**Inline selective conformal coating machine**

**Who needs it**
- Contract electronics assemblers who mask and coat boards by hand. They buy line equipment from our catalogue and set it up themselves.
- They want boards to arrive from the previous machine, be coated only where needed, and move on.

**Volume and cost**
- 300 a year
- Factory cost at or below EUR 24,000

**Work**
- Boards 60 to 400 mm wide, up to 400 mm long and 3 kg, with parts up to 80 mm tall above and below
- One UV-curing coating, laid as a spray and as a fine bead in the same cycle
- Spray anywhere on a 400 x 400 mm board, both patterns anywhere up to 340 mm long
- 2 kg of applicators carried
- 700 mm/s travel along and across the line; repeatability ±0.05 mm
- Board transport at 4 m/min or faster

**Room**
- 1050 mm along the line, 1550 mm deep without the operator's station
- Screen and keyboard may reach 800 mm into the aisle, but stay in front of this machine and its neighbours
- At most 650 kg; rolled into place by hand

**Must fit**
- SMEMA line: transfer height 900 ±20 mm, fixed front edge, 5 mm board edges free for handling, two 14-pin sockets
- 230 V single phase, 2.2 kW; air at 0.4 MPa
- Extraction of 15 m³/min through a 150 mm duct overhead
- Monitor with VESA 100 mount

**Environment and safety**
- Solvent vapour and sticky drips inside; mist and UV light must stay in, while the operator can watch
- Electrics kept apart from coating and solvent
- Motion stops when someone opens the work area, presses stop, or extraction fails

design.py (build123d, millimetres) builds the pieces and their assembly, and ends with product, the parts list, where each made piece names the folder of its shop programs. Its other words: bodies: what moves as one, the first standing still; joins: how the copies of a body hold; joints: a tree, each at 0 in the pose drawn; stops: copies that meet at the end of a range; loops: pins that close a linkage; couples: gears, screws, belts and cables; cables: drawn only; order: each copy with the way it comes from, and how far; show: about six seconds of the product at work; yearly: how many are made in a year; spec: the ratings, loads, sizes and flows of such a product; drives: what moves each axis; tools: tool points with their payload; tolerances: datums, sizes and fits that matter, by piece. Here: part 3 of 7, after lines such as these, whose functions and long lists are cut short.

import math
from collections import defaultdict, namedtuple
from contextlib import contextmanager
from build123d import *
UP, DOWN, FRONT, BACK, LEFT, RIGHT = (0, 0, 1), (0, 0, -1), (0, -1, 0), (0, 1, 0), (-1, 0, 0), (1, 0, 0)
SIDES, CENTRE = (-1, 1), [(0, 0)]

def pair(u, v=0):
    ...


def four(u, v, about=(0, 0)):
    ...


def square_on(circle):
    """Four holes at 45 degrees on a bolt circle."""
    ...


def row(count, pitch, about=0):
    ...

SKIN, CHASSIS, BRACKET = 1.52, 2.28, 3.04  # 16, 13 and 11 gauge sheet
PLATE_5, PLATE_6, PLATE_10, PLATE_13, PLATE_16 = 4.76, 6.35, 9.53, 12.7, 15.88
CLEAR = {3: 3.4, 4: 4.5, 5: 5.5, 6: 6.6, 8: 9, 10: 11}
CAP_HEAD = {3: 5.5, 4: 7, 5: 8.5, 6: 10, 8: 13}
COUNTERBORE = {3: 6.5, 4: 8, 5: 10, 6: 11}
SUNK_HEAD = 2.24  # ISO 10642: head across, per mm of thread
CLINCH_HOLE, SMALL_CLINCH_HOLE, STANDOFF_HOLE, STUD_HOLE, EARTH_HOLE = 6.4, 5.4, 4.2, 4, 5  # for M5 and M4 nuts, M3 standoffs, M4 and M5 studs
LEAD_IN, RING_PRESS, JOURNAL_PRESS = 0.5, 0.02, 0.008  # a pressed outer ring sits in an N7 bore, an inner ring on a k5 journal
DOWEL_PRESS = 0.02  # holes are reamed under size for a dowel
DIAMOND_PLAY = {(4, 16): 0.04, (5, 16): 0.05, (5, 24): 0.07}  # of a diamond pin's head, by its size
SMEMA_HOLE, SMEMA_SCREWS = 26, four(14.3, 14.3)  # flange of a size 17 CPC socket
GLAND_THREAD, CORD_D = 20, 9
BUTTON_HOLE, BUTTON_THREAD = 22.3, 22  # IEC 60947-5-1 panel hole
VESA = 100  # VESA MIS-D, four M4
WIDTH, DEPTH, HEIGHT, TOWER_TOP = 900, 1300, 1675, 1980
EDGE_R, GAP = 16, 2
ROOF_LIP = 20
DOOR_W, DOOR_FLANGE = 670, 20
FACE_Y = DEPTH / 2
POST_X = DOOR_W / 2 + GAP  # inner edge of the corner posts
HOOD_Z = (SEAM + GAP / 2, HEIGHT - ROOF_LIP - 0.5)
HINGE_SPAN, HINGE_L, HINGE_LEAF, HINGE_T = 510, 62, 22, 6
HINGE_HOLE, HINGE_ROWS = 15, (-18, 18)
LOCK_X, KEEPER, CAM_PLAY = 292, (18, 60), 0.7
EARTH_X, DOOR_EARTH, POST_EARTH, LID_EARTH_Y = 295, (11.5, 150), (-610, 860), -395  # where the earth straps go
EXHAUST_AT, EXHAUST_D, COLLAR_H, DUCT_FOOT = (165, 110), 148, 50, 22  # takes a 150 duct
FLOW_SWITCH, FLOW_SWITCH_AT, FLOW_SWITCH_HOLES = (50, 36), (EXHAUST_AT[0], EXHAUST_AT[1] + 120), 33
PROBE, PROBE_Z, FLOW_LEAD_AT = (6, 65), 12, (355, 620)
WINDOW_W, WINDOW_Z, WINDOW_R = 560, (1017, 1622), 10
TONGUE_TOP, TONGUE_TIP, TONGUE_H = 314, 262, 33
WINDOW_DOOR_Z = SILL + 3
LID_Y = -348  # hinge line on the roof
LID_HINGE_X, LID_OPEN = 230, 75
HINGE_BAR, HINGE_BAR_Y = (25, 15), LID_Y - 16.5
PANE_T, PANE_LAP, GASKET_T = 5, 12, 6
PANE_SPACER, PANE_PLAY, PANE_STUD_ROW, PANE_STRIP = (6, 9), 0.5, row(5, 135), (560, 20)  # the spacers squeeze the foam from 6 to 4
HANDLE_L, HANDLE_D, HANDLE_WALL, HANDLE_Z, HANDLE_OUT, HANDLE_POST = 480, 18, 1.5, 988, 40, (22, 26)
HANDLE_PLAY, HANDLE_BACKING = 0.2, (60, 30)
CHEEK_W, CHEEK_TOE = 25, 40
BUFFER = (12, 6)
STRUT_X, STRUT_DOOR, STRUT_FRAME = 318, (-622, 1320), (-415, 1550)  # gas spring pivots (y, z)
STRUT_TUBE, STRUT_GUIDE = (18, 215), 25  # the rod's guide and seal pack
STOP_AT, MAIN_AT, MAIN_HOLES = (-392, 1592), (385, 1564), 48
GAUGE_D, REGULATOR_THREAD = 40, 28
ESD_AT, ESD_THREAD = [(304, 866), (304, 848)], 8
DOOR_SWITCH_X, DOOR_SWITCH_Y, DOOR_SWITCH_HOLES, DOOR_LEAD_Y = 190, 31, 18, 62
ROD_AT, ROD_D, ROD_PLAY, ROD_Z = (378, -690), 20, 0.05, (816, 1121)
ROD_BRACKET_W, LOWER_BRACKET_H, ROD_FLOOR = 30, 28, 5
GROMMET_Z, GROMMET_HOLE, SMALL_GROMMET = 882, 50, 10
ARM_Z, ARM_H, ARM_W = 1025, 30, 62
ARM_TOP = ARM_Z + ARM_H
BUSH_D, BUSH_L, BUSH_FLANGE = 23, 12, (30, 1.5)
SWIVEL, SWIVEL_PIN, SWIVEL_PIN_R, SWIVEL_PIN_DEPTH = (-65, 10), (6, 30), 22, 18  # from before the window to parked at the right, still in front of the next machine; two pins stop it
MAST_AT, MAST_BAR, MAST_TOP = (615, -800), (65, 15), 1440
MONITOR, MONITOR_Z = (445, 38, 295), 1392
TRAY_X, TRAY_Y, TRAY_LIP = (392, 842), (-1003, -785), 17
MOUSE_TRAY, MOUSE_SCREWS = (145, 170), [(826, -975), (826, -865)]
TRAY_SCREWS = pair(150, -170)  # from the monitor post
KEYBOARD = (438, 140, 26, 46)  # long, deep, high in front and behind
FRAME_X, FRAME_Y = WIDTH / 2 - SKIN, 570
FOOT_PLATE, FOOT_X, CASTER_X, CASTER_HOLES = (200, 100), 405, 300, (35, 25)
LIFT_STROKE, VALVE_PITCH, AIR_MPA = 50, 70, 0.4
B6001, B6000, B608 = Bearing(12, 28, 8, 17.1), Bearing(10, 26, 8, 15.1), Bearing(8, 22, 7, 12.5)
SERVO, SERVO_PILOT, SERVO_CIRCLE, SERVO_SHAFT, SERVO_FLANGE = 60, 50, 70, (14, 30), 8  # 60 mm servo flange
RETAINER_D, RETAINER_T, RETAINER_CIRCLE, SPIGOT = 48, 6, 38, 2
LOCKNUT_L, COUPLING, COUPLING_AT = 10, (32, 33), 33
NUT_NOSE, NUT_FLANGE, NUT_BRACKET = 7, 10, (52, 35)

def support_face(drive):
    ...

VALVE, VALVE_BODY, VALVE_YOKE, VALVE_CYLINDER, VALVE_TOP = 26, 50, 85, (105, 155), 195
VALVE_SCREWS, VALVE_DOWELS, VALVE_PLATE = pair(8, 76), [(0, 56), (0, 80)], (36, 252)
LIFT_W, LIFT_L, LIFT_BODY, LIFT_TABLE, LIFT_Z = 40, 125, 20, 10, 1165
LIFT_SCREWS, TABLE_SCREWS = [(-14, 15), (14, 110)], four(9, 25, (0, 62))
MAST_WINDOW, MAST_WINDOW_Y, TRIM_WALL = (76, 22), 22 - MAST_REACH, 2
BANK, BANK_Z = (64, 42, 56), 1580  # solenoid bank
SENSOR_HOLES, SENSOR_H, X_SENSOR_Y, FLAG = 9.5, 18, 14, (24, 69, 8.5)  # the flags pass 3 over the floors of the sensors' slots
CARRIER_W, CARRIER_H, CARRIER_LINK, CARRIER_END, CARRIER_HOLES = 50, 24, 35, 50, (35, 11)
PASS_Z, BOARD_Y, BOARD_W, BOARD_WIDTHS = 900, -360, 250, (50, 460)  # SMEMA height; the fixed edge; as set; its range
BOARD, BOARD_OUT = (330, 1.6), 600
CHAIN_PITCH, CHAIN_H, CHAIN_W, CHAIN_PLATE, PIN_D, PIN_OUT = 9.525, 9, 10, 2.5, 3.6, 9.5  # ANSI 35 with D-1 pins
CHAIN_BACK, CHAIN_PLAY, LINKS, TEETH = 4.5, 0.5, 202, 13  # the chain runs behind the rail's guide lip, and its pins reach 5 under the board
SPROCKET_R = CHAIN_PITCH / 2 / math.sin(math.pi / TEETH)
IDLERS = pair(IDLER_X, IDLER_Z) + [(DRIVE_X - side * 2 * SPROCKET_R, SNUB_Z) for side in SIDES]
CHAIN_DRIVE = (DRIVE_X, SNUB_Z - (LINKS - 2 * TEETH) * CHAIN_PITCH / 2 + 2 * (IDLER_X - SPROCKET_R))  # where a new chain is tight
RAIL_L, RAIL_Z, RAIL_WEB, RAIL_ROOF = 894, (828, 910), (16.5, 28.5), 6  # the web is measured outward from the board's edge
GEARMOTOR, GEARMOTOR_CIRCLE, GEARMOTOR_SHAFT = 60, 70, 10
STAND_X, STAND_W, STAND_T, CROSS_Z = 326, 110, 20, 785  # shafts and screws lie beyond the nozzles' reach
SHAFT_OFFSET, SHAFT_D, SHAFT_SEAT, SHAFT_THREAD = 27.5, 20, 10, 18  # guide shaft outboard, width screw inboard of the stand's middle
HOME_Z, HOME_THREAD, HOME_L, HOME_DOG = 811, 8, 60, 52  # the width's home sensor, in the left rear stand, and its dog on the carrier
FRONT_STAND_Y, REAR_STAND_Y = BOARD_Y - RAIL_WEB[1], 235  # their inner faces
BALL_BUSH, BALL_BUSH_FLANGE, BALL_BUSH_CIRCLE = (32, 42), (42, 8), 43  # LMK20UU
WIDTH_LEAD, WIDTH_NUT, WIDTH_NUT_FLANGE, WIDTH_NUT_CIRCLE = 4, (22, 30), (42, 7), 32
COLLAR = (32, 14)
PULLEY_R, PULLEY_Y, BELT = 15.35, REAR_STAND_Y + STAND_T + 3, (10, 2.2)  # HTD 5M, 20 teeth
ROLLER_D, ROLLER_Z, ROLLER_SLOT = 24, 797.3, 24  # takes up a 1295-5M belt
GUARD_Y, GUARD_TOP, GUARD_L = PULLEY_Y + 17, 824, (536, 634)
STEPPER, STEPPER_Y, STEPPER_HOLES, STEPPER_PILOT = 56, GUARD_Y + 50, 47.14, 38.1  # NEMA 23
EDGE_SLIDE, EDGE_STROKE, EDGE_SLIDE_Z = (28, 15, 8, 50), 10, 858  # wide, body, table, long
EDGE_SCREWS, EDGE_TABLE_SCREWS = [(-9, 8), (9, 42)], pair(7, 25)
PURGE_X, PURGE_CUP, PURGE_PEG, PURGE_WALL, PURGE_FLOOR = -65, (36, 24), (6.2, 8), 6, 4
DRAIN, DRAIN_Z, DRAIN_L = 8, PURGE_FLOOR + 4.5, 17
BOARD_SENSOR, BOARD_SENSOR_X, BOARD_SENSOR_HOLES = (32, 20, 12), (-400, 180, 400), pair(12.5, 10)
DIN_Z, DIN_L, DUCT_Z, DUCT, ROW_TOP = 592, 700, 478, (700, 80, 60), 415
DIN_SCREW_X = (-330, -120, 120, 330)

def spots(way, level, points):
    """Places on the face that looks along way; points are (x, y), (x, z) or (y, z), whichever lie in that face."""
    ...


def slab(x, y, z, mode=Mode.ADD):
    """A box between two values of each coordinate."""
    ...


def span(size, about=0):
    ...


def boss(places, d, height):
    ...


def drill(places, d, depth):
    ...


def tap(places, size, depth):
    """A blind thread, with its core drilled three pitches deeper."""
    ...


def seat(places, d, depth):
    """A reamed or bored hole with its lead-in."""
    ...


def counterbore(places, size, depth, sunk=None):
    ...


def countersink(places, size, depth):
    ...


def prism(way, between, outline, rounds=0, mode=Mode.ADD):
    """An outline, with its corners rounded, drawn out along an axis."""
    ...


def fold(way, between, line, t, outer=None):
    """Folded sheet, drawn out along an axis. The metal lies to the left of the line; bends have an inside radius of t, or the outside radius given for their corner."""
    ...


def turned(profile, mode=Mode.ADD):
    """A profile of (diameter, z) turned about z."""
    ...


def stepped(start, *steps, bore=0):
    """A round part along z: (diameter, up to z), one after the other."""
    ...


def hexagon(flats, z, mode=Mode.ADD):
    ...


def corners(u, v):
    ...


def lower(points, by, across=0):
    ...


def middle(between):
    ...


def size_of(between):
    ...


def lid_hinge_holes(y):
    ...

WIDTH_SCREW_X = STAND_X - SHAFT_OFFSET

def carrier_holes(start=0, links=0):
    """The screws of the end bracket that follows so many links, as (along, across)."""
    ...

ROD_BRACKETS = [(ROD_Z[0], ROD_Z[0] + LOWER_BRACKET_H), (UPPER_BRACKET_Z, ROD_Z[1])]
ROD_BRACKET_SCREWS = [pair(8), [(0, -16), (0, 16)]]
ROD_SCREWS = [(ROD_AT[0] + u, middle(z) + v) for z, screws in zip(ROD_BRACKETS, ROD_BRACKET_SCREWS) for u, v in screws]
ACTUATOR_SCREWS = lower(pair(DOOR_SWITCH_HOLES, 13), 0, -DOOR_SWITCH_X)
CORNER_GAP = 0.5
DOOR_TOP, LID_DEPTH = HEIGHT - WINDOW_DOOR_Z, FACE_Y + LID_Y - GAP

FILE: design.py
PANE, PANE_Z = (WINDOW_W + 2 * PANE_LAP, size_of(WINDOW_Z) + 2 * PANE_LAP, 5), middle(WINDOW_Z) - WINDOW_DOOR_Z  # wide, high, corners
PANE_STUD_X, PANE_STUD_Z = (size / 2 + PANE_PLAY + PANE_SPACER[0] / 2 for size in PANE[:2])  # outside the pane, which is free to grow with heat
PANE_STUDS = lower([p for side in SIDES for u in PANE_STUD_ROW for p in ((side * PANE_STUD_X, u), (u, side * PANE_STUD_Z))], -PANE_Z)
HANDLE_SCREWS = pair(HANDLE_L / 2 - HANDLE_POST[0] / 2, HANDLE_Z - WINDOW_DOOR_Z)


def make_window_door():
    w, (low, top) = WINDOW_W / 2, (z - WINDOW_DOOR_Z for z in WINDOW_Z)
    opening = [(-w, low), (w, low), (w, top), (TONGUE_TOP / 2, top), (TONGUE_TIP / 2, top - TONGUE_H), (-TONGUE_TIP / 2, top - TONGUE_H), (-TONGUE_TOP / 2, top), (-w, top)]
    with BuildPart() as door:
        fold(RIGHT, span(DOOR_W), [(LID_DEPTH, DOOR_TOP), (0, DOOR_TOP), (0, 0), (DOOR_FLANGE, 0)], SKIN, {1: EDGE_R})
        prism(BACK, (0, SKIN), opening, WINDOW_R, Mode.SUBTRACT)
        drill(spots(FRONT, 0, PANE_STUDS), STUD_HOLE, SKIN)
        drill(spots(FRONT, 0, HANDLE_SCREWS), CLEAR[6], SKIN)
        drill(spots(UP, DOOR_TOP, lid_hinge_holes(FACE_Y + LID_Y - HINGE_HOLE)), CLEAR[5], SKIN)
        drill(spots(UP, DOOR_TOP, [(EARTH_X, FACE_Y + LID_EARTH_Y)]), EARTH_HOLE, SKIN)
        drill(spots(DOWN, 0, ACTUATOR_SCREWS), CLEAR[3], SKIN)
    return door.part


BUFFER_Z = WINDOW_DOOR_Z + 5 + CHEEK_TOE / 2


def make_door_cheek():
    """Stiffens the door round its bend, takes a gas spring's pin, and shuts against a buffer with its toe."""
    top, toe, (pin_y, pin_z) = DOOR_TOP - SKIN, FACE_Y - FRAME_Y - SKIN - BUFFER[1], (STRUT_DOOR[0] + FACE_Y, STRUT_DOOR[1] - WINDOW_DOOR_Z)
    outline = [(SKIN, 5), (toe, 5), (toe, 5 + CHEEK_TOE), (CHEEK_W, 2 * CHEEK_TOE), (CHEEK_W, pin_z - 50), (pin_y + 14, pin_z - 15), (pin_y + 14, top - 2 * CHEEK_W - 20),
               (3 * CHEEK_W + 10, top - CHEEK_W), (LID_DEPTH - 2, top - CHEEK_W), (LID_DEPTH - 2, top), (SKIN, top)]
    with BuildPart() as cheek:
        prism(RIGHT, span(PLATE_6), outline)
        fillet(cheek.edges().filter_by(Axis.X).sort_by_distance((0, SKIN, top))[0], EDGE_R - SKIN)
        drill(spots(RIGHT, PLATE_6 / 2, [(pin_y, pin_z)]), 6, PLATE_6)
    return cheek.part


def make_hinge_bar():
    """Lies under the lid's rear edge, and leads the gas springs' push from the cheeks to the hinges: 210 N at 100 from each is 22 MPa. z = 0 is its top."""
    with BuildPart() as bar:
        slab(span(2 * LUG_X), span(HINGE_BAR[0]), (-HINGE_BAR[1], 0))
        drill(spots(UP, 0, lid_hinge_holes(LID_Y - HINGE_HOLE - HINGE_BAR_Y)), 5, HINGE_BAR[1])
    return bar.part


GASKET_WINDOW = (WINDOW_W + 2, size_of(WINDOW_Z) + 2, WINDOW_R)


def glazing(t, opening):
    with BuildPart() as sheet:
        with BuildSketch(Plane.XZ):
            RectangleRounded(*PANE)
            if opening:
                RectangleRounded(*GASKET_WINDOW, mode=Mode.SUBTRACT)
        extrude(amount=-t)
    return sheet.part


def make_window_gasket():
    """Closed-cell EPDM foam, at its free thickness."""
    return glazing(GASKET_T, True)


def make_window_pane():
    """UV-blocking grade."""
    return glazing(PANE_T, False)


def make_pane_retainer():
    with BuildPart() as strip:
        with BuildSketch(Plane.XZ):
            RectangleRounded(*PANE_STRIP, 3)
            with Locations(*[(u, 0) for u in PANE_STUD_ROW]):
                Circle(CLEAR[4] / 2, mode=Mode.SUBTRACT)
        extrude(amount=-SKIN)
    return strip.part


HANDLE_SEAT = 14


def make_handle_post():
    """y = 0 stands on the door; the bar goes into its +x side."""
    w, h = HANDLE_POST
    with BuildPart() as post:
        slab(span(w), (-HANDLE_OUT - h / 2, 0), span(h))
        fillet(post.edges().filter_by(Axis.X).group_by(Axis.Y)[0], 10)
        seat(spots(RIGHT, w / 2, [(-HANDLE_OUT, 0)]), HANDLE_D + HANDLE_PLAY, HANDLE_SEAT)
        tap(spots(BACK, 0, CENTRE), 6, 14)
    return post.part


def make_handle_backing():
    """Spreads a pull on the handle over the door's sheet."""
    with BuildPart() as plate:
        prism(BACK, (0, BRACKET), corners(span(HANDLE_BACKING[0]), span(HANDLE_BACKING[1])), 4)
        drill(spots(FRONT, 0, CENTRE), CLEAR[6], BRACKET)
    return plate.part


HANDLE_BAR_L = HANDLE_L - 2 * (HANDLE_POST[0] - HANDLE_SEAT)


def make_handle_bar():
    with BuildPart() as bar:
        stepped(-HANDLE_BAR_L / 2, (HANDLE_D, HANDLE_BAR_L / 2), bore=HANDLE_D - 2 * HANDLE_WALL)
    return bar.part


# ================================================================ console
ROD_OUT = -FACE_Y - ROD_AT[1]


def rod_bracket(k):
    """About the rod's axis, z = 0 its middle; the rod stands in the lower one, and set screws from the front keep it from turning."""
    h = size_of(ROD_BRACKETS[k])
    with BuildPart() as bracket:
        slab(span(ROD_BRACKET_W), (-ROD_BRACKET_W / 2, ROD_OUT), span(h))
        fillet(bracket.edges().filter_by(Axis.Z).group_by(Axis.Y)[0], 12)
        seat(spots(UP, h / 2, CENTRE), ROD_D, h if k else h - ROD_FLOOR)
        tap(spots(BACK, ROD_OUT, ROD_BRACKET_SCREWS[k]), 6, 14)
        drill(spots(FRONT, -ROD_BRACKET_W / 2, CENTRE), 5, ROD_BRACKET_W / 2)
    return bracket.part


def make_lower_rod_bracket():
    return rod_bracket(0)


def make_upper_rod_bracket():
    return rod_bracket(1)


def make_backing_plate():
    """Fills the control post's flat from fold to fold, and leads the console's moment into both; x as in the machine, z = 0 the post's lower edge."""
    with BuildPart() as plate:
        prism(BACK, (0, PLATE_5), corners((POST_X + 4, WIDTH / 2 - EDGE_R - 1), (0, size_of(ROD_Z) + 30)), 4)
        drill(spots(FRONT, 0, lower(ROD_SCREWS, HOOD_Z[0])), CLEAR[6], PLATE_5)
        drill(spots(FRONT, 0, [(ROD_AT[0], GROMMET_Z - HOOD_Z[0])]), GROMMET_HOLE + 6, PLATE_5)
    return plate.part


ROD_L = size_of(ROD_Z) - ROD_FLOOR


def make_console_rod():
    with BuildPart() as rod:
        Cylinder((ROD_D - ROD_PLAY) / 2, ROD_L)
        chamfer(rod.edges().filter_by(GeomType.CIRCLE), 1)
    return rod.part


ARM_L, ARM_ANGLE = math.dist(ROD_AT, MAST_AT), math.degrees(math.atan2(MAST_AT[1] - ROD_AT[1], MAST_AT[0] - ROD_AT[0]))
MAST_BOLTS = pair(20)


def polar(r, angle, about=(0, 0)):
    return about[0] + r * math.cos(math.radians(angle)), about[1] + r * math.sin(math.radians(angle))


def swivel_pins():
    """Each meets a side of the upper bracket at one end of the swivel; on the arm, about the rod."""
    contact = math.degrees(math.asin((ROD_BRACKET_W + SWIVEL_PIN[0]) / 2 / SWIVEL_PIN_R))
    return [polar(SWIVEL_PIN_R, 90 + side * contact - end - ARM_ANGLE) for side, end in zip((1, -1), SWIVEL)]


def make_console_arm():
    """Along x from the rod's axis."""
    with BuildPart() as arm:
        with BuildSketch():
            with Locations((ARM_L / 2, 0)):
                SlotCenterToCenter(ARM_L, ARM_W)
        extrude(amount=ARM_H)
        seat(spots(UP, ARM_H, CENTRE), BUSH_D, ARM_H)
        seat(spots(UP, ARM_H, swivel_pins()), SWIVEL_PIN[0] - DOWEL_PRESS, SWIVEL_PIN_DEPTH + 1)
        drill(spots(UP, ARM_H, [polar(u, -ARM_ANGLE, (ARM_L, 0)) for u, _ in MAST_BOLTS]), CLEAR[8], ARM_H)
    return arm.part


TRAY_Z = ARM_TOP + PLATE_6
VESA_SCREWS = [(0, -30), (0, 30)]


def make_tray_support():
    """Carries both trays, and whoever leans on them, to the arm; about the monitor post."""
    left, right, front, rear = TRAY_X[0] + 25 - MAST_AT[0], TRAY_X[1] - 2 - MAST_AT[0], TRAY_Y[0] + 10 - MAST_AT[1], TRAY_Y[1] - MAST_AT[1]
    with BuildPart() as plate:
        prism(UP, (-PLATE_6, 0), [(-45, rear), (left, front + 45), (left, front), (right, front), (right, -45), (45, rear)], 8)
        drill(spots(UP, 0, MAST_BOLTS), CLEAR[8], PLATE_6)
        drill(spots(UP, 0, TRAY_SCREWS + lower(MOUSE_SCREWS, MAST_AT[1], MAST_AT[0])), 4, PLATE_6)
    return plate.part


def make_keyboard_tray():
    """About the monitor post."""
    (x0, x1), (y0, y1) = (x - MAST_AT[0] for x in TRAY_X), (y - MAST_AT[1] for y in TRAY_Y)
    relief = 2 * CHASSIS + 1
    with BuildPart() as tray:
        fold(RIGHT, (x0 + relief, x1), [(y0, TRAY_LIP), (y0, 0), (y1, 0)], CHASSIS)
        fold(BACK, (y0 + relief, y1), [(x0, 2 * TRAY_LIP), (x0, 0), (0, 0)], CHASSIS)
        drill(spots(UP, CHASSIS, MAST_BOLTS), CLEAR[8], CHASSIS)
        drill(spots(UP, CHASSIS, TRAY_SCREWS), CLEAR[4], CHASSIS)
    return tray.part


MOUSE_TRAY_AT = (MOUSE_SCREWS[0][0] - 14 + MOUSE_TRAY[0] / 2, middle([y for _, y in MOUSE_SCREWS]))


def make_mouse_tray():
    with BuildPart() as tray:
        with BuildSketch():
            RectangleRounded(*MOUSE_TRAY, 10)
            with Locations(*lower(MOUSE_SCREWS, MOUSE_TRAY_AT[1], MOUSE_TRAY_AT[0])):
                Circle(CLEAR[4] / 2, mode=Mode.SUBTRACT)
        extrude(amount=-BRACKET)
    return tray.part


def make_monitor_post():
    foot = TRAY_Z + CHASSIS
    with BuildPart() as post:
        slab(span(MAST_BAR[0]), span(MAST_BAR[1]), (0, MAST_TOP - foot))
        tap(spots(DOWN, 0, MAST_BOLTS), 8, 16)
        drill(spots(BACK, MAST_BAR[1] / 2, lower(VESA_SCREWS, foot - MONITOR_Z)), CLEAR[5], MAST_BAR[1])
    return post.part


def make_vesa_plate():
    with BuildPart() as plate:
        with BuildSketch(Plane.XZ):
            RectangleRounded(VESA + 20, VESA + 20, 8)
        extrude(amount=PLATE_6)
        drill(spots(BACK, 0, four(VESA / 2, VESA / 2)), CLEAR[4], PLATE_6)
        drill(spots(BACK, 0, VESA_SCREWS), 5, PLATE_6)
    return plate.part


# ================================================================ bought: fasteners
def make_cap_screw(d, length):
    with BuildPart() as screw:
        stepped(-length, (d, 0), (CAP_HEAD[d], d))
        hexagon({3: 2.5, 4: 3, 5: 4, 6: 5, 8: 6}[d], (0.45 * d, d), Mode.SUBTRACT)
    return screw.part


def make_button_screw(d, length):
    head, high = {3: 5.7, 4: 7.6, 5: 9.5, 6: 10.5}[d], 0.55 * d
    with BuildPart() as screw:
        turned([(0, -length), (d, -length), (d, 0), (head, 0), (head, 0.3 * high), (0.8 * d, high), (0, high)])
        hexagon({3: 2, 4: 2.5, 5: 3, 6: 4}[d], (0.3 * high, high), Mode.SUBTRACT)
    return screw.part


def make_sunk_screw(d, length):
    with BuildPart() as screw:
        turned([(0, -length), (d, -length), (d, (1 - SUNK_HEAD) * d / 2), (SUNK_HEAD * d, 0), (0, 0)])
        hexagon(0.6 * d, (-0.4 * d, 0), Mode.SUBTRACT)
    return screw.part


def make_set_screw(d, length):
    with BuildPart() as screw:
        turned([(0, -length), (0.75 * d, -length), (d, d / 8 - length), (d, 0), (0, 0)])
        hexagon(d / 2, (-0.4 * length, 0), Mode.SUBTRACT)
    return screw.part


def make_fan_screw():
    with BuildPart() as screw:
        turned([(0, -13), (2, -13), (4.2, -10), (4.2, 0), (8, 0), (8, 1.8), (5, 3), (0, 3)])
    return screw.part


def make_dowel(d, length):
    with BuildPart() as pin:
        turned([(0, 0), (0.8 * d, 0), (d, d / 10), (d, length - d / 10), (0.8 * d, length), (0, length)])
    return pin.part


def make_diamond_pin(d, length):
    """A round shank, and a head that is relieved along x, so that it locates along y alone."""
    with BuildPart() as pin:
        turned([(0, 0), (0.8 * d, 0), (d, d / 10), (d, length / 2), (0, length / 2)])
        with BuildSketch(Plane.XY.offset(length / 2)):
            Circle((d - DIAMOND_PLAY[d, length]) / 2)
            Polygon((0.35 * d, 0), (0, 0.85 * d), (-0.35 * d, 0), (0, -0.85 * d), align=None, mode=Mode.INTERSECT)
        extrude(amount=length / 2)
        chamfer(pin.edges().filter_by(GeomType.CIRCLE).group_by(Axis.Z)[-1], d / 10)
    return pin.part


def make_nut(d, flats, high):
    with BuildPart() as nut:
        hexagon(flats, (0, high))
        drill(spots(UP, high, CENTRE), d, high)
    return nut.part


def make_ring(bore, outside, high):
    with BuildPart() as ring:
        stepped(0, (outside, high), bore=bore)
    return ring.part


def make_clinch_nut(d, hole, body):
    with BuildPart() as nut:
        stepped(-0.9, (hole, 0), (body, 2), bore=d)
    return nut.part


def make_stud(d, length):
    with BuildPart() as stud:
        stepped(0, (d, length))
    return stud.part


E_CLIPS = {10: (8, 16, 1), 8: (6, 12, 0.7)}  # DIN 6799, by shaft: groove, outside, thickness


def make_e_clip(shaft):
    groove, outside, t = E_CLIPS[shaft]
    with BuildPart() as clip:
        stepped(0, (outside, t), bore=groove)
        slab((0, outside), span(0.82 * groove), (0, t), Mode.SUBTRACT)
    return clip.part


def make_standoff(length):
    with BuildPart() as standoff:
        hexagon(8, (0, length))
        stepped(-8, (5, 0))
        drill(spots(UP, length, CENTRE), 5, 12)
    return standoff.part


def make_thumb_screw():
    with BuildPart() as screw:
        stepped(-8, (4, 0), (8, 6), (16, 9.5))
    return screw.part


STRUT_PIN = (8, 16)


def make_strut_pin():
    with BuildPart() as pin:
        stepped(-6, (6, 0), (STRUT_PIN[0], STRUT_PIN[1]), (13, STRUT_PIN[1] + 5.5))
        hexagon(4, (STRUT_PIN[1] + 2.5, STRUT_PIN[1] + 5.5), Mode.SUBTRACT)
    return pin.part


# ================================================================ bought: guides, screws and motors
def rail_outline(guide, play=0.0):
    w, h, groove = guide.w / 2 + play, guide.h, guide.w / 12
    half = [(w, 0), (w, 0.5 * h - play), (w - groove, 0.55 * h - play), (w - groove, 0.75 * h - play), (w, 0.8 * h - play), (w, h + play)]
    return half + [(-x, z) for x, z in half[::-1]]


def make_guide_rail(guide):
    with BuildPart() as rail:
        prism(BACK, span(guide.length), rail_outline(guide))
        places = spots(UP, guide.h, [(0, y) for y in row(guide.count, guide.pitch)])
        drill(places, CLEAR[guide.screw], guide.h)
        drill(places, CAP_HEAD[guide.screw] + 0.5, guide.sunk)
    return rail.part


def make_guide_block(guide):
    with BuildPart() as block:
        slab(span(guide.block_w), span(2 * guide.along + 3 * guide.tap), (0.3 * guide.h, guide.height))
        slab(span(guide.block_w - 1), span(guide.block_l), (0.3 * guide.h, guide.height - 0.5))  # end caps and seals
        prism(BACK, span(guide.block_l), rail_outline(guide, 0.04), mode=Mode.SUBTRACT)
        drill(spots(UP, guide.height, four(guide.across, guide.along)), guide.tap, 1.5 * guide.tap)
    return block.part


def inner_ring(bearing):
    return make_ring(bearing.bore, bearing.ring, bearing.w)


def outer_ring(bearing):
    return make_ring(bearing.ring + 0.2, bearing.outer, bearing.w)


def locknut_z(drive):
    return SPIGOT + 2 * drive.fixed.w


def make_ball_screw(drive):
    """Hardened, with its ends machined: floating journal (k5) and clip groove, collar, fixed journal, locknut thread and coupling stub."""
    far, (groove, _, t) = support_face(drive) - drive.support, E_CLIPS[drive.floating.bore]
    with BuildPart() as screw:
        stepped(far - t - 3, (drive.floating.bore, far - t - 0.05), (groove, far), (drive.floating.bore + JOURNAL_PRESS, far + drive.floating.w), (min(drive.floating.bore + 4, drive.d), support_face(drive) + 1),
                (drive.d, -RETAINER_T - 1), (drive.fixed.bore + 4, SPIGOT), (drive.fixed.bore, COUPLING_AT - 2), (drive.stub, COUPLING_AT + 14))
    return screw.part


def make_ball_nut(drive):
    """z = 0 is the flange's seat."""
    with BuildPart() as nut:
        stepped(NUT_FLANGE + NUT_NOSE - drive.nut_l, (drive.nut - 0.02, 0), (drive.flange, NUT_FLANGE), (drive.nut - 0.02, NUT_FLANGE + NUT_NOSE), bore=drive.d + 0.1)
        for side in SIDES:
            slab(span(drive.flange), (side * drive.flats / 2, side * drive.flange), (0, NUT_FLANGE), Mode.SUBTRACT)
        drill(spots(UP, NUT_FLANGE, square_on(drive.circle)), CLEAR[drive.bolt], NUT_FLANGE)
    return nut.part


def make_locknut(bearing):
    with BuildPart() as nut:
        hexagon(bearing.bore + 7, (4, LOCKNUT_L))
        stepped(0, (bearing.bore + 4, 4))
        drill(spots(UP, LOCKNUT_L, CENTRE), bearing.bore, LOCKNUT_L)
    return nut.part


def make_coupling(outside, length, bores):
    """Two clamp hubs with a disc pack between them."""
    with BuildPart() as coupling:
        stepped(0, (outside, 0.36 * length), (outside - 8, 0.43 * length), (outside, 0.57 * length), (outside - 8, 0.64 * length), (outside, length))
        drill(spots(DOWN, 0, CENTRE), bores[0], length / 2)
        drill(spots(UP, length, CENTRE), bores[1], length / 2)
    return coupling.part


def notched_square(size, notch):
    """A motor's body, with room at the corners for its screws."""
    a, b = size / 2, size / 2 - notch
    return [(a, -b), (a, b), (b, b), (b, a), (-b, a), (-b, b), (-a, b), (-a, -b), (-b, -b), (-b, -a), (b, -a), (b, -b)]


SERVO_PLUG = (16, 12, 20)


def servo_plugs(length):
    """The tops of the power and encoder plugs, on the motor's +y side."""
    return [(side * 10, SERVO / 2 + SERVO_PLUG[1] / 2, length - back) for side, back in ((-1, 36), (1, 8))]

def make_servo(length):
    with BuildPart() as motor:
        prism(UP, (0, SERVO_FLANGE), corners(span(SERVO), span(SERVO)), 4)
        prism(UP, (SERVO_FLANGE, length - 24), notched_square(SERVO, 10), 2)
        prism(UP, (length - 24, length), notched_square(SERVO - 2, 9), 2)  # encoder
        stepped(-3, (SERVO_PILOT - 0.02, 0))
        for x, _, z in servo_plugs(length):
            slab(span(SERVO_PLUG[0], x), (SERVO / 2 - 2, SERVO / 2 + SERVO_PLUG[1]), (z - SERVO_PLUG[2], z))
        drill(spots(UP, SERVO_FLANGE, square_on(SERVO_CIRCLE)), CLEAR[4], SERVO_FLANGE)
        drill(spots(DOWN, -3, CENTRE), SERVO_SHAFT[0] + 0.1, 43)
    return motor.part


def make_motor_shaft(d, length, flat=False):
    with BuildPart() as shaft:
        stepped(-length, (d, 39.9))
        if flat:
            slab(span(d), (d / 2 - 0.5, d), (-length, -6), Mode.SUBTRACT)
    return shaft.part


def make_slot_sensor():
    """The flag runs along y."""
    with BuildPart() as sensor:
        slab(span(13), span(26), (0, 3))
        slab(span(13), span(10), (0, SENSOR_H))
        slab(span(5), span(10), (SENSOR_H / 2, SENSOR_H), Mode.SUBTRACT)
        drill(spots(UP, 3, [(0, -SENSOR_HOLES), (0, SENSOR_HOLES)]), CLEAR[3], 3)
    return sensor.part


CARRIER_WALL, CARRIER_PIN, CARRIER_BAR = 4, 8, (13, 22)


def carrier_joint(at, toward, pin):
    """One end of a link: inner cheeks with pins, or outer cheeks with the eyes that snap over them."""
    outside = CARRIER_W / 2
    y = (outside - CARRIER_WALL, outside - 2.2) if pin else (outside - 1.9, outside)
    for side in SIDES:
        slab((at, at + toward * CARRIER_BAR[0]), [side * v for v in y], span(CARRIER_H))
        boss(spots((0, side, 0), side * y[0], [(at, 0)]), CARRIER_H, size_of(y))
        if pin:
            boss(spots((0, side, 0), side * y[1], [(at, 0)]), CARRIER_PIN, outside - y[1])
        else:
            drill(spots((0, side, 0), side * outside, [(at, 0)]), CARRIER_PIN + 0.3, size_of(y))


def make_carrier_link():
    """From its eyes at the origin to its pins along x."""
    with BuildPart() as link:
        slab(CARRIER_BAR, span(CARRIER_W), span(CARRIER_H))
        slab(CARRIER_BAR, span(CARRIER_W - 2 * CARRIER_WALL), span(CARRIER_H - 4), Mode.SUBTRACT)
        carrier_joint(0, 1, pin=False)
        carrier_joint(CARRIER_LINK, -1, pin=True)
    return link.part


def make_carrier_end(pin):
    with BuildPart() as end:
        slab((CARRIER_BAR[0], CARRIER_END), span(CARRIER_W), span(CARRIER_H))
        slab((CARRIER_BAR[0], CARRIER_END), span(CARRIER_W - 2 * CARRIER_WALL), (2 - CARRIER_H / 2, CARRIER_H), Mode.SUBTRACT)
        carrier_joint(0, 1, pin)
        drill(spots(UP, 2 - CARRIER_H / 2, carrier_holes()), CLEAR[4], 2)
    return end.part


# ================================================================ bought: air slides and valves
# wide, body, table, long, stroke, bore, end plate, the body's screws and the table's threads, and their size
AirSlide = namedtuple("AirSlide", "w body table length stroke bore end screws threads size")
LIFT = AirSlide(LIFT_W, LIFT_BODY, LIFT_TABLE, LIFT_L, LIFT_STROKE, 16, 8, LIFT_SCREWS, TABLE_SCREWS, 4)
EDGE = AirSlide(*EDGE_SLIDE, EDGE_STROKE, 10, 4, EDGE_SCREWS, EDGE_TABLE_SCREWS, 3)
PISTON_AT, PISTON_L, LIFT_PORT_X, LIFT_PORT_H = 6, 6, 10, 10


def slide_tongue(slide, play=0.0):
    y = -slide.body
    return [(-2.5 - play, y + 1), (-2.5 - play, y - 1), (-4 - play, y - 4 - play), (4 + play, y - 4 - play), (2.5 + play, y - 1), (2.5 + play, y + 1)]


def make_slide_body(slide):
    """y = 0 is its mounting face; the table runs out toward -z."""
    axis = [(0, -slide.body / 2)]
    with BuildPart() as body:
        slab(span(slide.w), (-slide.body, 0), (0, slide.length))
        prism(UP, (0, slide.length), slide_tongue(slide))
        drill(spots(DOWN, 0, axis), slide.bore / 2 + 0.1, PISTON_AT)
        drill(spots(DOWN, PISTON_AT, axis), slide.bore, slide.stroke + PISTON_L + 1)
        counterbore(spots(FRONT, -slide.body, slide.screws), slide.size, slide.body)
        if slide is LIFT:
            boss(spots(UP, slide.length, pair(LIFT_PORT_X, -slide.body / 2 - 3)), 9, LIFT_PORT_H)
    return body.part


def make_slide_table(slide):
    front, piston = -slide.body - slide.table, PISTON_AT + slide.stroke
    with BuildPart() as table:
        slab(span(slide.w), (front, -slide.body - 0.1), (0, slide.length))
        prism(UP, (0, slide.length), slide_tongue(slide, 0.05), mode=Mode.SUBTRACT)
        slab(span(slide.w), (front, -1), (-slide.end, 0))
        boss(spots(UP, 0, [(0, -slide.body / 2)]), slide.bore / 2, piston)
        boss(spots(UP, piston, [(0, -slide.body / 2)]), slide.bore - 0.1, PISTON_L)
        drill(spots(FRONT, front, slide.screws), COUNTERBORE[slide.size], slide.table)
        drill(spots(FRONT, front, slide.threads), slide.size, slide.table)
    return table.part


ELBOW_OUT, ELBOW_UP = 9, 18
AIR_PORT_Z, FLUID_PORT_Z = 138, 60


def elbow(side, z):
    """A push-in elbow on a valve's side, opening upward."""
    boss(spots((side, 0, 0), side * VALVE / 2, [(0, z)]), 9, ELBOW_OUT)
    boss(spots(UP, z - 6, [(side * (VALVE / 2 + ELBOW_OUT), 0)]), 11, ELBOW_UP + 6)


def valve_body(side, nozzle):
    """Stainless fluid body with its 1/8 NPT inlet, packing nut and yoke; z = 0 is the nozzle's tip."""
    with BuildPart() as body:
        turned(nozzle)
        slab(span(VALVE), span(VALVE), (VALVE_BODY, VALVE_CYLINDER[0]))
        slab(span(VALVE - 8), span(VALVE), (VALVE_YOKE, VALVE_CYLINDER[0] - 2), Mode.SUBTRACT)
        hexagon(10, (VALVE_YOKE, VALVE_YOKE + 8))
        stepped(VALVE_YOKE, (3, VALVE_CYLINDER[0]))
        counterbore(spots(FRONT, -VALVE / 2, VALVE_SCREWS), 4, VALVE, 2)
        seat(spots(BACK, VALVE / 2, VALVE_DOWELS), 3, 5)
        boss(spots(FRONT, -VALVE / 2, [(0, FLUID_PORT_Z)]), 11, 2)  # plug of the spare inlet
        drill(spots(FRONT, -VALVE / 2 - 2, [(0, FLUID_PORT_Z)]), 5, 2)
        elbow(-side, FLUID_PORT_Z)
        if side > 0:
            elbow(side, FLUID_PORT_Z)  # atomising air
    return body.part


def make_needle_valve():
    return valve_body(-1, [(0, 0), (1.2, 0), (1.2, 14), (5, 18), (8, 28), (13, 30), (13, 40), (16, 40), (16, VALVE_BODY), (0, VALVE_BODY)])


def make_spray_valve():
    return valve_body(1, [(0, 0), (7, 0), (10, 3), (10, 34), (20, 38), (20, VALVE_BODY), (0, VALVE_BODY)])


def make_valve_cylinder(side):
    """Piston and spring, with the micrometer that limits the needle's stroke."""
    low, top = VALVE_CYLINDER
    with BuildPart() as cylinder:
        prism(UP, VALVE_CYLINDER, corners(span(VALVE), span(VALVE)), 3)
        stepped(top, (12, top + 5), (17, top + 10), (12, top + 20), (15, VALVE_TOP))
        elbow(side, AIR_PORT_Z)
    return cylinder.part


BANK_PORT_X = row(4, 14)


def make_solenoid_bank():
    """Four 5/2 valves on a manifold; y = 0 is its mounting face."""
    w, d, h = BANK
    with BuildPart() as bank:
        slab(span(w + 24), (0, 3), span(20))
        slab(span(w), (0, 18), span(h))
        for x in BANK_PORT_X:
            slab(span(12, x), (18, d), span(h))
        drill(spots(BACK, 3, pair(w / 2 + 6)), CLEAR[4], 3)
    return bank.part


# ================================================================ bought: conveyor
def loop_round(wheels, grow):
    """The way of a chain or belt, clockwise round wheels (centre, radius); one with a negative radius is wrapped from outside."""
    headings = [math.degrees(math.atan2(b[1] - a[1], b[0] - a[0]) + math.asin((s - r) / math.dist(a, b))) for (a, r), (b, s) in zip(wheels, wheels[1:] + wheels[:1])]
    wraps = []
    for k, (at, r) in enumerate(wheels):
        turn = -math.copysign(1, r)
        wraps.append((at, abs(r + grow), headings[k - 1] - 90 * turn, turn * ((turn * (headings[k] - headings[k - 1])) % 360)))
    with BuildLine() as loop:
        for wrap, (at, r, start, _) in zip(wraps, wraps[1:] + wraps[:1]):
            Line(CenterArc(*wrap) @ 1, polar(r, start, at))
    return loop.wire()


CHAIN_WHEELS = [(IDLERS[0], SPROCKET_R), (IDLERS[1], SPROCKET_R), (IDLERS[2], -SPROCKET_R), (CHAIN_DRIVE, SPROCKET_R), (IDLERS[3], -SPROCKET_R)]
BELT_WHEELS = [((-WIDTH_SCREW_X, 0), PULLEY_R), ((0, ROLLER_Z - CROSS_Z), -ROLLER_D / 2 - BELT[1]), ((WIDTH_SCREW_X, 0), PULLEY_R)]


def make_chain(side):
    """Side plates, rollers and extended pins; y = 0 is its inner face, z = 0 the board's underside."""
    line = loop_round(CHAIN_WHEELS, 0)
    pins = [(p.X, p.Y - PASS_Z) for p in (line @ (k / LINKS) for k in range(LINKS))]
    free = [p for p in pins if all(math.dist(p, (x, z - PASS_Z)) > SPROCKET_R + 6 for x, z in IDLERS + [CHAIN_DRIVE])]
    plates = Pos(0, -PASS_Z) * (Face(loop_round(CHAIN_WHEELS, CHAIN_H / 2)) - Face(loop_round(CHAIN_WHEELS, -CHAIN_H / 2)))
    outward = (0, side, 0)
    with BuildPart() as chain:
        for u in (0, CHAIN_W - CHAIN_PLATE):
            extrude(Plane.XZ.offset(-side * u) * plates, CHAIN_PLATE, dir=outward)
        boss(spots(outward, -side * PIN_OUT, pins), PIN_D, PIN_OUT)
        boss(spots(outward, side * CHAIN_PLATE, free), 5, CHAIN_W - 2 * CHAIN_PLATE)
    return chain.part


def sprocket():
    """Teeth between two shoulders, as a feature; z runs outward from the chain's inner face."""
    stepped(0, (2 * SPROCKET_R - CHAIN_H, CHAIN_W))
    with BuildSketch(Plane.XY.offset(CHAIN_PLATE + 0.3)) as teeth:
        Circle(SPROCKET_R + 2.3)
        with PolarLocations(SPROCKET_R + 1.2, TEETH):
            Circle(3.7, mode=Mode.SUBTRACT)
    extrude(teeth.sketch, CHAIN_W - 2 * CHAIN_PLATE - 0.6)


def make_idler_sprocket():
    with BuildPart() as idler:
        sprocket()
        drill(spots(UP, CHAIN_W, CENTRE), 14.1, CHAIN_W)
        drill(spots(UP, CHAIN_W - 2, CENTRE), 18.1, CHAIN_W - 4)
    return idler.part


def make_idler_ring():
    with BuildPart() as ring:
        stepped(0, (14, 2.05), (18, CHAIN_W - 2.05), (14, RAIL_WEB[0] - CHAIN_BACK), bore=6.1)
    return ring.part


SPROCKET_HUB, HUB_SCREW_Z = (22, 22), 16


def make_drive_sprocket():
    with BuildPart() as wheel:
        sprocket()
        stepped(CHAIN_W, SPROCKET_HUB)
        drill(spots(DOWN, 0, CENTRE), GEARMOTOR_SHAFT, SPROCKET_HUB[1])
        drill(spots(BACK, SPROCKET_HUB[0] / 2, [(0, HUB_SCREW_Z)]), 4, SPROCKET_HUB[0] / 2)
    return wheel.part


GEARMOTOR_L = 97


def make_gearmotor():
    with BuildPart() as motor:
        prism(UP, (0, 8), corners(span(GEARMOTOR), span(GEARMOTOR)), 4)
        stepped(-3, (24, 0), (58, 42), (54, GEARMOTOR_L - 12), (56, GEARMOTOR_L))
        drill(spots(UP, 8, square_on(GEARMOTOR_CIRCLE)), CLEAR[5], 8)
        drill(spots(DOWN, -3, CENTRE), GEARMOTOR_SHAFT + 0.1, 43)
    return motor.part


WIDTH_SCREW_END = STEPPER_Y - 29


def make_width_screw():
    """Along the machine's y, from the front stand's inner face; it floats 0.2 between its bearings."""
    between = REAR_STAND_Y - FRONT_STAND_Y - 0.2
    with BuildPart() as screw:
        stepped(-B6000.w - 1, (B6000.bore, 0), (14, 2), (16, between - 2), (14, between), (B6000.bore, WIDTH_SCREW_END - FRONT_STAND_Y))
        slab(span(10), (4.5, 6), span(12, PULLEY_Y + HUB_SCREW_Z + 2 - FRONT_STAND_Y), Mode.SUBTRACT)
    return screw.part


def make_width_nut():
    with BuildPart() as nut:
        stepped(WIDTH_NUT_FLANGE[1] - WIDTH_NUT[1], (WIDTH_NUT[0] - 0.02, 0), WIDTH_NUT_FLANGE, bore=16.1)
        drill(spots(UP, WIDTH_NUT_FLANGE[1], square_on(WIDTH_NUT_CIRCLE)), CLEAR[4], WIDTH_NUT_FLANGE[1])
    return nut.part


def make_ball_bush():
    size, t = BALL_BUSH_FLANGE
    with BuildPart() as bush:
        prism(UP, (0, t), corners(span(size), span(size)), 4)
        stepped(t - BALL_BUSH[1], (BALL_BUSH[0] - 0.02, 0))
        drill(spots(UP, t, CENTRE), SHAFT_D + 0.04, BALL_BUSH[1])
        drill(spots(UP, t, square_on(BALL_BUSH_CIRCLE)), CLEAR[5], t)
    return bush.part


def make_shaft_collar():
    with BuildPart() as collar:
        stepped(0, COLLAR, bore=SHAFT_D + 0.02)
        drill(spots(BACK, COLLAR[0] / 2, [(0, COLLAR[1] / 2)]), 6, COLLAR[0] / 2)
    return collar.part


def make_pulley():
    with BuildPart() as pulley:
        stepped(0, (36, 1.5), (2 * PULLEY_R, BELT[0] + 2.5), (36, BELT[0] + 4), SPROCKET_HUB, bore=B6000.bore)
        with BuildSketch(Plane.XY.offset(1.5)) as gaps:
            with PolarLocations(PULLEY_R - 0.5, 20):
                Circle(1.5)
        extrude(gaps.sketch, BELT[0] + 1, mode=Mode.SUBTRACT)
        drill(spots(BACK, SPROCKET_HUB[0] / 2, [(0, HUB_SCREW_Z + 2)]), 4, SPROCKET_HUB[0] / 2)
    return pulley.part


def make_width_belt():
    band = Face(loop_round(BELT_WHEELS, BELT[1])) - Face(loop_round(BELT_WHEELS, 0))
    with BuildPart() as belt:
        extrude(Plane.XZ * band, BELT[0], dir=BACK)
    return belt.part


ROLLER_L, ROLLER_STUD = BELT[0] + 4, 12


def make_belt_roller():
    """Along the machine's y, from the pulleys' front."""
    with BuildPart() as roller:
        stepped(0, (ROLLER_D, ROLLER_L), bore=14.1)
        drill(spots(UP, ROLLER_L - 2, CENTRE), 18.1, ROLLER_L - 4)
    return roller.part


def make_roller_stud():
    wall = GUARD_Y - PULLEY_Y
    with BuildPart() as stud:
        stepped(0, (14, 2.05), (18, ROLLER_L - 2.05), (14, wall), (6, wall + ROLLER_STUD))
    return stud.part


def make_home_sensor():
    with BuildPart() as sensor:
        stepped(0, (HOME_THREAD, HOME_L))
    return sensor.part


STEPPER_L = 76


def make_stepper():
    with BuildPart() as motor:
        prism(UP, (0, 5), corners(span(STEPPER), span(STEPPER)), 4)
        prism(UP, (5, STEPPER_L), notched_square(STEPPER, 9), 2)
        stepped(-1.6, (STEPPER_PILOT, 0))
        drill(spots(UP, 5, four(STEPPER_HOLES / 2, STEPPER_HOLES / 2)), CLEAR[4], 5)
        drill(spots(DOWN, -1.6, CENTRE), 6.45, 41.6)
    return motor.part


def make_board_sensor():
    """Its lens, at y = 0, looks toward -y."""
    w, d, t = BOARD_SENSOR
    with BuildPart() as sensor:
        prism(UP, (0, t), corners(span(w), (0, d)), 2)
        drill(spots(UP, t, BOARD_SENSOR_HOLES), CLEAR[3], t)
    return sensor.part


def make_drain_nipple():
    with BuildPart() as nipple:
        stepped(-PURGE_WALL, (DRAIN, 1), (6.5, DRAIN_L))
        hexagon(10, (1, 5))
        drill(spots(UP, DRAIN_L, CENTRE), 5, DRAIN_L + PURGE_WALL)
    return nipple.part


def make_workpiece():
    """A populated board, 0.25 clear of each rail's lip."""
    with BuildPart() as board:
        slab(span(BOARD[0]), span(BOARD_W - 0.5), (0, BOARD[1]))
        for x in row(4, 72):
            slab(span(24, x), span(24, -45), (BOARD[1], 5))
            slab(span(44, x), span(10, 85), (BOARD[1], 11))
            boss(spots(UP, BOARD[1], [(x - 10, 25), (x + 10, 25)]), 10, 9)
    return board.part


# ================================================================ bought: cabinet hardware
FOOT_STEM = (40, 175)


def make_levelling_foot():
    with BuildPart() as foot:
        turned([(0, 0), (90, 0), (90, 12), (40, 22), (16, 24), (16, FOOT_STEM[1]), (0, FOOT_STEM[1])])
        hexagon(24, (24, 36))
    return foot.part


def make_caster():
    """It stays 10 clear of the floor with the conveyor set down to 880; z = 0 is the top of its plate."""
    trail, wheel, axle = 26, 65, -67.5
    with BuildPart() as caster:
        prism(UP, (-4, 0), corners(span(90), span(70)), 8)
        stepped(-22, (54, -4))
        for y in ((-21, -17), (17, 21)):
            prism(BACK, y, [(-20, -22), (-12, -40), (trail - 10, axle - 10), (trail + 10, axle - 10), (trail + 10, axle + 10), (17, -22)])
        boss(spots(BACK, -21, [(trail, axle)]), 12, 42)
        boss(spots(BACK, -15, [(trail, axle)]), wheel, 30)
        drill(spots(UP, 0, four(*CASTER_HOLES)), CLEAR[8], 4)
    return caster.part


def make_ball_corner():
    """A pressed weld-in corner, about the centre of its ball."""
    with BuildPart() as corner:
        for r, mode in ((EDGE_R, Mode.ADD), (EDGE_R - SKIN, Mode.SUBTRACT)):
            with BuildPart(mode=mode) as ball:
                slab((-CORNER_GAP, r), (-CORNER_GAP, r), (EDGE_R - ROOF_LIP, r))
                fillet(ball.edges().sort_by_distance((r, r, r))[:3], r)
    return corner.part


def hinge_leaf(side):
    """About the pin; y = HINGE_T lies on the panel. The fixed leaf (side -1) has the pin and the outer knuckles."""
    third = HINGE_L / 6
    with BuildPart() as leaf:
        prism(BACK, (0, HINGE_T), corners(sorted((0, side * HINGE_LEAF)), span(HINGE_L)), 2)
        stepped(-HINGE_L / 2, (2 * HINGE_T - 0.2, HINGE_L / 2))
        if side < 0:
            drill(spots(UP, third + 0.1, CENTRE), 2 * HINGE_T + 0.4, 2 * third + 0.2)
            stepped(-HINGE_L / 2, (5, HINGE_L / 2))
        else:
            drill(spots(UP, HINGE_L / 2, CENTRE) + spots(DOWN, -HINGE_L / 2, CENTRE), 2 * HINGE_T + 0.4, 2 * third)
            drill(spots(UP, HINGE_L / 2, CENTRE), 5.1, HINGE_L)
        countersink(spots(FRONT, 0, [(side * HINGE_HOLE, z) for z in HINGE_ROWS]), 5, HINGE_T)
    return leaf.part


def make_fixed_leaf():
    return hinge_leaf(-1)


def make_moving_leaf():
    return hinge_leaf(1)


CAM_Z = -DOOR_FLANGE - BRACKET - CAM_PLAY


def make_lock_housing():
    """z = 0 lies on the door; the pocket lets the spindle's lug make a quarter turn."""
    with BuildPart() as housing:
        stepped(-18, (BUTTON_THREAD, 0), (30, 3), bore=10.1)
        prism(UP, (-12.1, -5.9), [(-1.5, -1.5), (7, -1.5), (7, 4), (4, 7), (-1.5, 7)], mode=Mode.SUBTRACT)
    return housing.part


def make_lock_spindle():
    with BuildPart() as spindle:
        stepped(CAM_Z, (10, 3.1), (22, 7))
        prism(UP, (7, 22), corners(span(7), span(40)), 3)
        slab((0, 6.5), span(3), (-12, -6))
        slab(span(7), span(7), (CAM_Z - 2.8, CAM_Z))
        drill(spots(DOWN, CAM_Z - 2.8, CENTRE), 4, 10)
    return spindle.part


def make_lock_cam():
    with BuildPart() as cam:
        prism(UP, (-3, 0), corners((-10, POST_X - LOCK_X - 5), span(19)), 5)
        slab(span(7.1), span(7.1), (-3, 0), Mode.SUBTRACT)
    return cam.part


def lid_point(point, angle):
    """Where a point (y, z) of the window door lies when that is opened by angle."""
    axis = (LID_Y, HEIGHT + HINGE_T)
    return polar(math.dist(axis, point), math.degrees(math.atan2(point[1] - axis[1], point[0] - axis[0])) - angle, axis)


STRUT_L = math.dist(STRUT_DOOR, STRUT_FRAME)
STRUT_STROKE = math.dist(lid_point(STRUT_DOOR, LID_OPEN), STRUT_FRAME) - STRUT_L
STRUT_GLAND = 14 + STRUT_TUBE[1] - STRUT_GUIDE
LUG_X = DOOR_W / 2 - PLATE_6


def strut_eye(z):
    wall = LUG_X - STRUT_X - 0.2
    boss(spots(LEFT, wall, [(0, z)]), 16, STRUT_PIN[1] - 0.4)
    drill(spots(RIGHT, wall, [(0, z)]), STRUT_PIN[0] + 0.1, STRUT_PIN[1])


def make_strut_tube():
    with BuildPart() as strut:
        stepped(6, (9, 14), (STRUT_TUBE[0], 14 + STRUT_TUBE[1]))
        drill(spots(UP, STRUT_GLAND, CENTRE), 15, STRUT_STROKE + 12)
        drill(spots(DOWN, STRUT_GLAND, CENTRE), 8.1, STRUT_GUIDE)
        strut_eye(0)
    return strut.part


def make_strut_rod():
    piston = STRUT_GLAND - STRUT_STROKE
    with BuildPart() as rod:
        stepped(piston - 8, (14.9, piston), (8, STRUT_L - 6))
        strut_eye(STRUT_L)
    return rod.part


def make_door_buffer():
    with BuildPart() as buffer:
        stepped(-BUFFER[1], (BUFFER[0], 0))
    return buffer.part


def make_switch_half(size):
    """The coded door switch, or its magnet, screwed from below."""
    with BuildPart() as half:
        prism(UP, (0, 14), corners(span(50), span(14)), 2)
        drill(spots(DOWN, 0, pair(DOOR_SWITCH_HOLES)), size, 9)
    return half.part


def make_grommet():
    with BuildPart() as grommet:
        stepped(-SKIN - 2, (GROMMET_HOLE + 3, -SKIN), (GROMMET_HOLE, 0), (62, 3), bore=40)
    return grommet.part


def make_small_grommet():
    with BuildPart() as grommet:
        stepped(-SKIN - 1.5, (SMALL_GROMMET + 2, -SKIN), (SMALL_GROMMET, 0), (SMALL_GROMMET + 3, 1.5), bore=6.4)
    return grommet.part


def make_edge_trim(size, wall):
    """Lines a slot in sheet or plate; z = 0 is its near face."""
    w, h = size
    with BuildPart() as trim:
        for grow, z in ((4, (-wall - TRIM_WALL, -wall)), (0, (-wall, 0)), (4, (0, TRIM_WALL))):
            with BuildSketch(Plane.XY.offset(z[0])):
                SlotOverall(w + grow, h + grow)
                SlotOverall(w - 2 * TRIM_WALL, h - 2 * TRIM_WALL, mode=Mode.SUBTRACT)
            extrude(amount=size_of(z))
    return trim.part


def make_cable_entry(name, size, wall):
    """An oval grommet whose membrane is pierced for each cable that passes, and shuts round it."""
    inside = PLACES[name][0].inverse()
    with BuildPart() as entry:
        add(make_edge_trim(size, wall))
        with BuildSketch(Plane.XY.offset(-wall)):
            SlotOverall(*size)
        extrude(amount=wall)
        for lead in CABLES:
            way = [(inside * Pos(point)).position for _, point, _ in lead["through"]]
            for a, b in zip(way, way[1:]):
                if a.Z * b.Z < 0 and abs(a.X) < size[0] / 2 and abs(a.Y) < size[1] / 2:
                    drill(spots(UP, 0, [(a.X, a.Y)]), lead["d"], wall)
    return entry.part


def make_flanged_bush():
    with BuildPart() as bush:  # s7 in the arm's H7 bore
        stepped(-BUSH_L, (BUSH_D + 0.045, 0), BUSH_FLANGE, bore=ROD_D + 0.04)
    return bush.part


def make_exhaust_duct():
    top, pitch = TOWER_TOP - HEIGHT, 22
    folds = [p for z in range(COLLAR_H + 4, top - pitch, pitch) for p in ((EXHAUST_D + 2, z), (EXHAUST_D + 12, z + pitch / 2))]
    with BuildPart() as duct:
        turned([(EXHAUST_D, DUCT_FOOT), (EXHAUST_D + 2, DUCT_FOOT), *folds, (EXHAUST_D + 2, top), (EXHAUST_D, top), *[(d - 2, z) for d, z in folds[::-1]]])
    return duct.part


def make_duct_clip():
    with BuildPart() as clip:
        stepped(0, (EXHAUST_D + 4, 12), bore=EXHAUST_D + 2)
        slab(span(22), (EXHAUST_D / 2 + 1.5, EXHAUST_D / 2 + 11), (0, 12))
    return clip.part


def make_exhaust_switch():
    """Its probe reaches toward -y, into the collar."""
    w, h = FLOW_SWITCH
    with BuildPart() as switch:
        prism(UP, (0, h), corners(span(w), span(w)), 5)
        prism(UP, (0, 3), corners(span(2 * FLOW_SWITCH_HOLES + 14), span(16)), 3)
        boss(spots(FRONT, -w / 2, [(0, PROBE_Z)]), *PROBE)
        drill(spots(UP, 3, pair(FLOW_SWITCH_HOLES)), CLEAR[4], 3)
    return switch.part


# ================================================================ bought: controls and console; z = 0 lies on the panel, +z toward the operator
def panel_part(*front, thread=BUTTON_THREAD, behind=30):
    with BuildPart() as part:
        stepped(-behind, (thread - 2, -14), (thread, 0), *front)
    return part.part


def make_push_button():
    return panel_part((26, 2), (18, 4))


def make_stop_button():
    with BuildPart() as button:
        stepped(-45, (BUTTON_THREAD - 2, -14), (BUTTON_THREAD, 0), (30, 8), (22, 16), (40, 28))
        fillet(button.edges().group_by(Axis.Z)[-1], 7)
    return button.part


def make_gland():
    with BuildPart() as gland:
        stepped(-10, (GLAND_THREAD, 0), (23, 25))
        hexagon(24, (0, 5))
        drill(spots(UP, 25, CENTRE), CORD_D, 35)
    return gland.part


def make_air_inlet():
    return panel_part((27, 5), (18, 22), behind=24)


SMEMA_FLANGE = (36.4, 2.4)


def make_smema_socket():
    size, t = SMEMA_FLANGE
    with BuildPart() as socket:
        prism(UP, (0, t), corners(span(size), span(size)), 3)
        stepped(-24, (SMEMA_HOLE - 0.6, 0), (23.8, 14))
        drill(spots(UP, t, SMEMA_SCREWS), CLEAR[3], t)
    return socket.part


def make_esd_socket():
    return panel_part((12, 5), thread=ESD_THREAD, behind=18)


def make_main_switch():
    with BuildPart() as switch:
        prism(UP, (-52, 0), corners(span(60), span(60)), 4)
        drill(spots(UP, 0, four(MAIN_HOLES / 2, MAIN_HOLES / 2)), 4, 10)
    return switch.part


def make_switch_plate():
    with BuildPart() as plate:
        prism(UP, (0, 10), corners(span(72), span(72)), 8)
        counterbore(spots(UP, 10, four(MAIN_HOLES / 2, MAIN_HOLES / 2)), 4, 10)
        drill(spots(UP, 10, CENTRE), 8, 10)
    return plate.part


def make_switch_knob():
    with BuildPart() as knob:
        stepped(-SKIN, (8, 10), (58, 22))
        prism(UP, (22, 36), corners(span(12), span(56)), 4)
    return knob.part


def make_gauge_case():
    with BuildPart() as gauge:
        stepped(-34, (12, -22), (GAUGE_D, 0), (46, 6))
        drill(spots(UP, 6, CENTRE), 33, 3)
    return gauge.part


def make_gauge_dial():
    with BuildPart() as dial:
        stepped(3, (33, 4))
        prism(UP, (4, 4.6), [(-3, -4), (-1, -5), (8, 11)])
    return dial.part


def make_regulator():
    """z = 0 lies on the back of the panel."""
    with BuildPart() as regulator:
        prism(UP, (-44, 0), corners(span(36), span(36)), 4)
        stepped(0, (REGULATOR_THREAD, 9), (16, 13), (26, 32))
        chamfer(regulator.edges().group_by(Axis.Z)[-1], 2)
    return regulator.part


TOWER_LENS = (50, 48)


def make_tower_pole():
    top = TOWER_TOP - HEIGHT - 3 * TOWER_LENS[1]
    with BuildPart() as pole:
        turned([(0, -14), (BUTTON_THREAD, -14), (BUTTON_THREAD, 0), (44, 0), (44, 5), (24, 8), (24, 70), (TOWER_LENS[0], 110), (TOWER_LENS[0], top), (0, top)])
    return pole.part


def make_tower_lens():
    with BuildPart() as lens:
        stepped(0, TOWER_LENS)
    return lens.part


def make_lamp(length, holes, w, h):
    with BuildPart() as lamp:
        slab(span(length), span(w), (0, 2))
        slab(span(2 * holes - 20), span(w), (2, h))
        fillet(lamp.edges().filter_by(Axis.X).group_by(Axis.Z)[-1], h / 3)
        drill(spots(UP, 2, pair(holes)), CLEAR[4], 2)
    return lamp.part


SCREEN, SCREEN_RISE = (410, 258), 3


def make_monitor():
    """z = 0 is its back, with the VESA threads."""
    w, d, h = MONITOR
    with BuildPart() as monitor:
        prism(UP, (0, d - 16), corners(span(w - 110), span(h - 90)), 20)
        prism(UP, (d - 16, d), corners(span(w), span(h)), 4)
        slab(span(SCREEN[0]), span(SCREEN[1], SCREEN_RISE), (d - 4, d), Mode.SUBTRACT)
        drill(spots(DOWN, 0, four(VESA / 2, VESA / 2)), 4, 10)
    return monitor.part


def make_screen():
    with BuildPart() as screen:
        slab(span(SCREEN[0]), span(SCREEN[1], SCREEN_RISE), (MONITOR[1] - 4, MONITOR[1] - 2))
    return screen.part


def make_keyboard():
    length, depth, front, rear = KEYBOARD
    slope = math.degrees(math.atan2(rear - front, depth))
    top = Plane(origin=(0, 0, (front + rear) / 2)).rotated((slope, 0, 0))
    with BuildPart() as keyboard:
        prism(RIGHT, span(length), [(-depth / 2, 3), (depth / 2, 3), (depth / 2, rear), (-depth / 2, front)], 2)
        boss(spots(UP, 0, four(length / 2 - 40, depth / 2 - 20)), 16, 3)
        with BuildSketch(top):
            for count, about in ((14, -71), (3, 100), (4, 173)):
                with Locations(*[(x, y) for x in row(count, 19, about) for y in row(6, 20)]):
                    Rectangle(15, 15)
        extrude(amount=7)
    return keyboard.part


def make_mouse():
    with BuildPart() as mouse:
        with BuildSketch():
            SlotOverall(108, 62, rotation=90)
        extrude(amount=38)
        fillet(mouse.edges().group_by(Axis.Z)[-1], 27)
    return mouse.part


# ================================================================ bought: electrics and fluids; y = 0 lies on the panel
DIN_W, DIN_H = 35, 7.5  # EN 60715 top-hat rail


def make_din_rail():
    with BuildPart() as rail:
        half = [(0, 13.5), (DIN_H - 1, 13.5), (DIN_H - 1, DIN_W / 2), (DIN_H, DIN_W / 2), (DIN_H, 12.5), (1, 12.5)]
        prism(RIGHT, span(DIN_L), half + [(y, -z) for y, z in half[::-1]])
        drill(spots(BACK, 1, [(x, 0) for x in DIN_SCREW_X]), CLEAR[4], 1)
    return rail.part
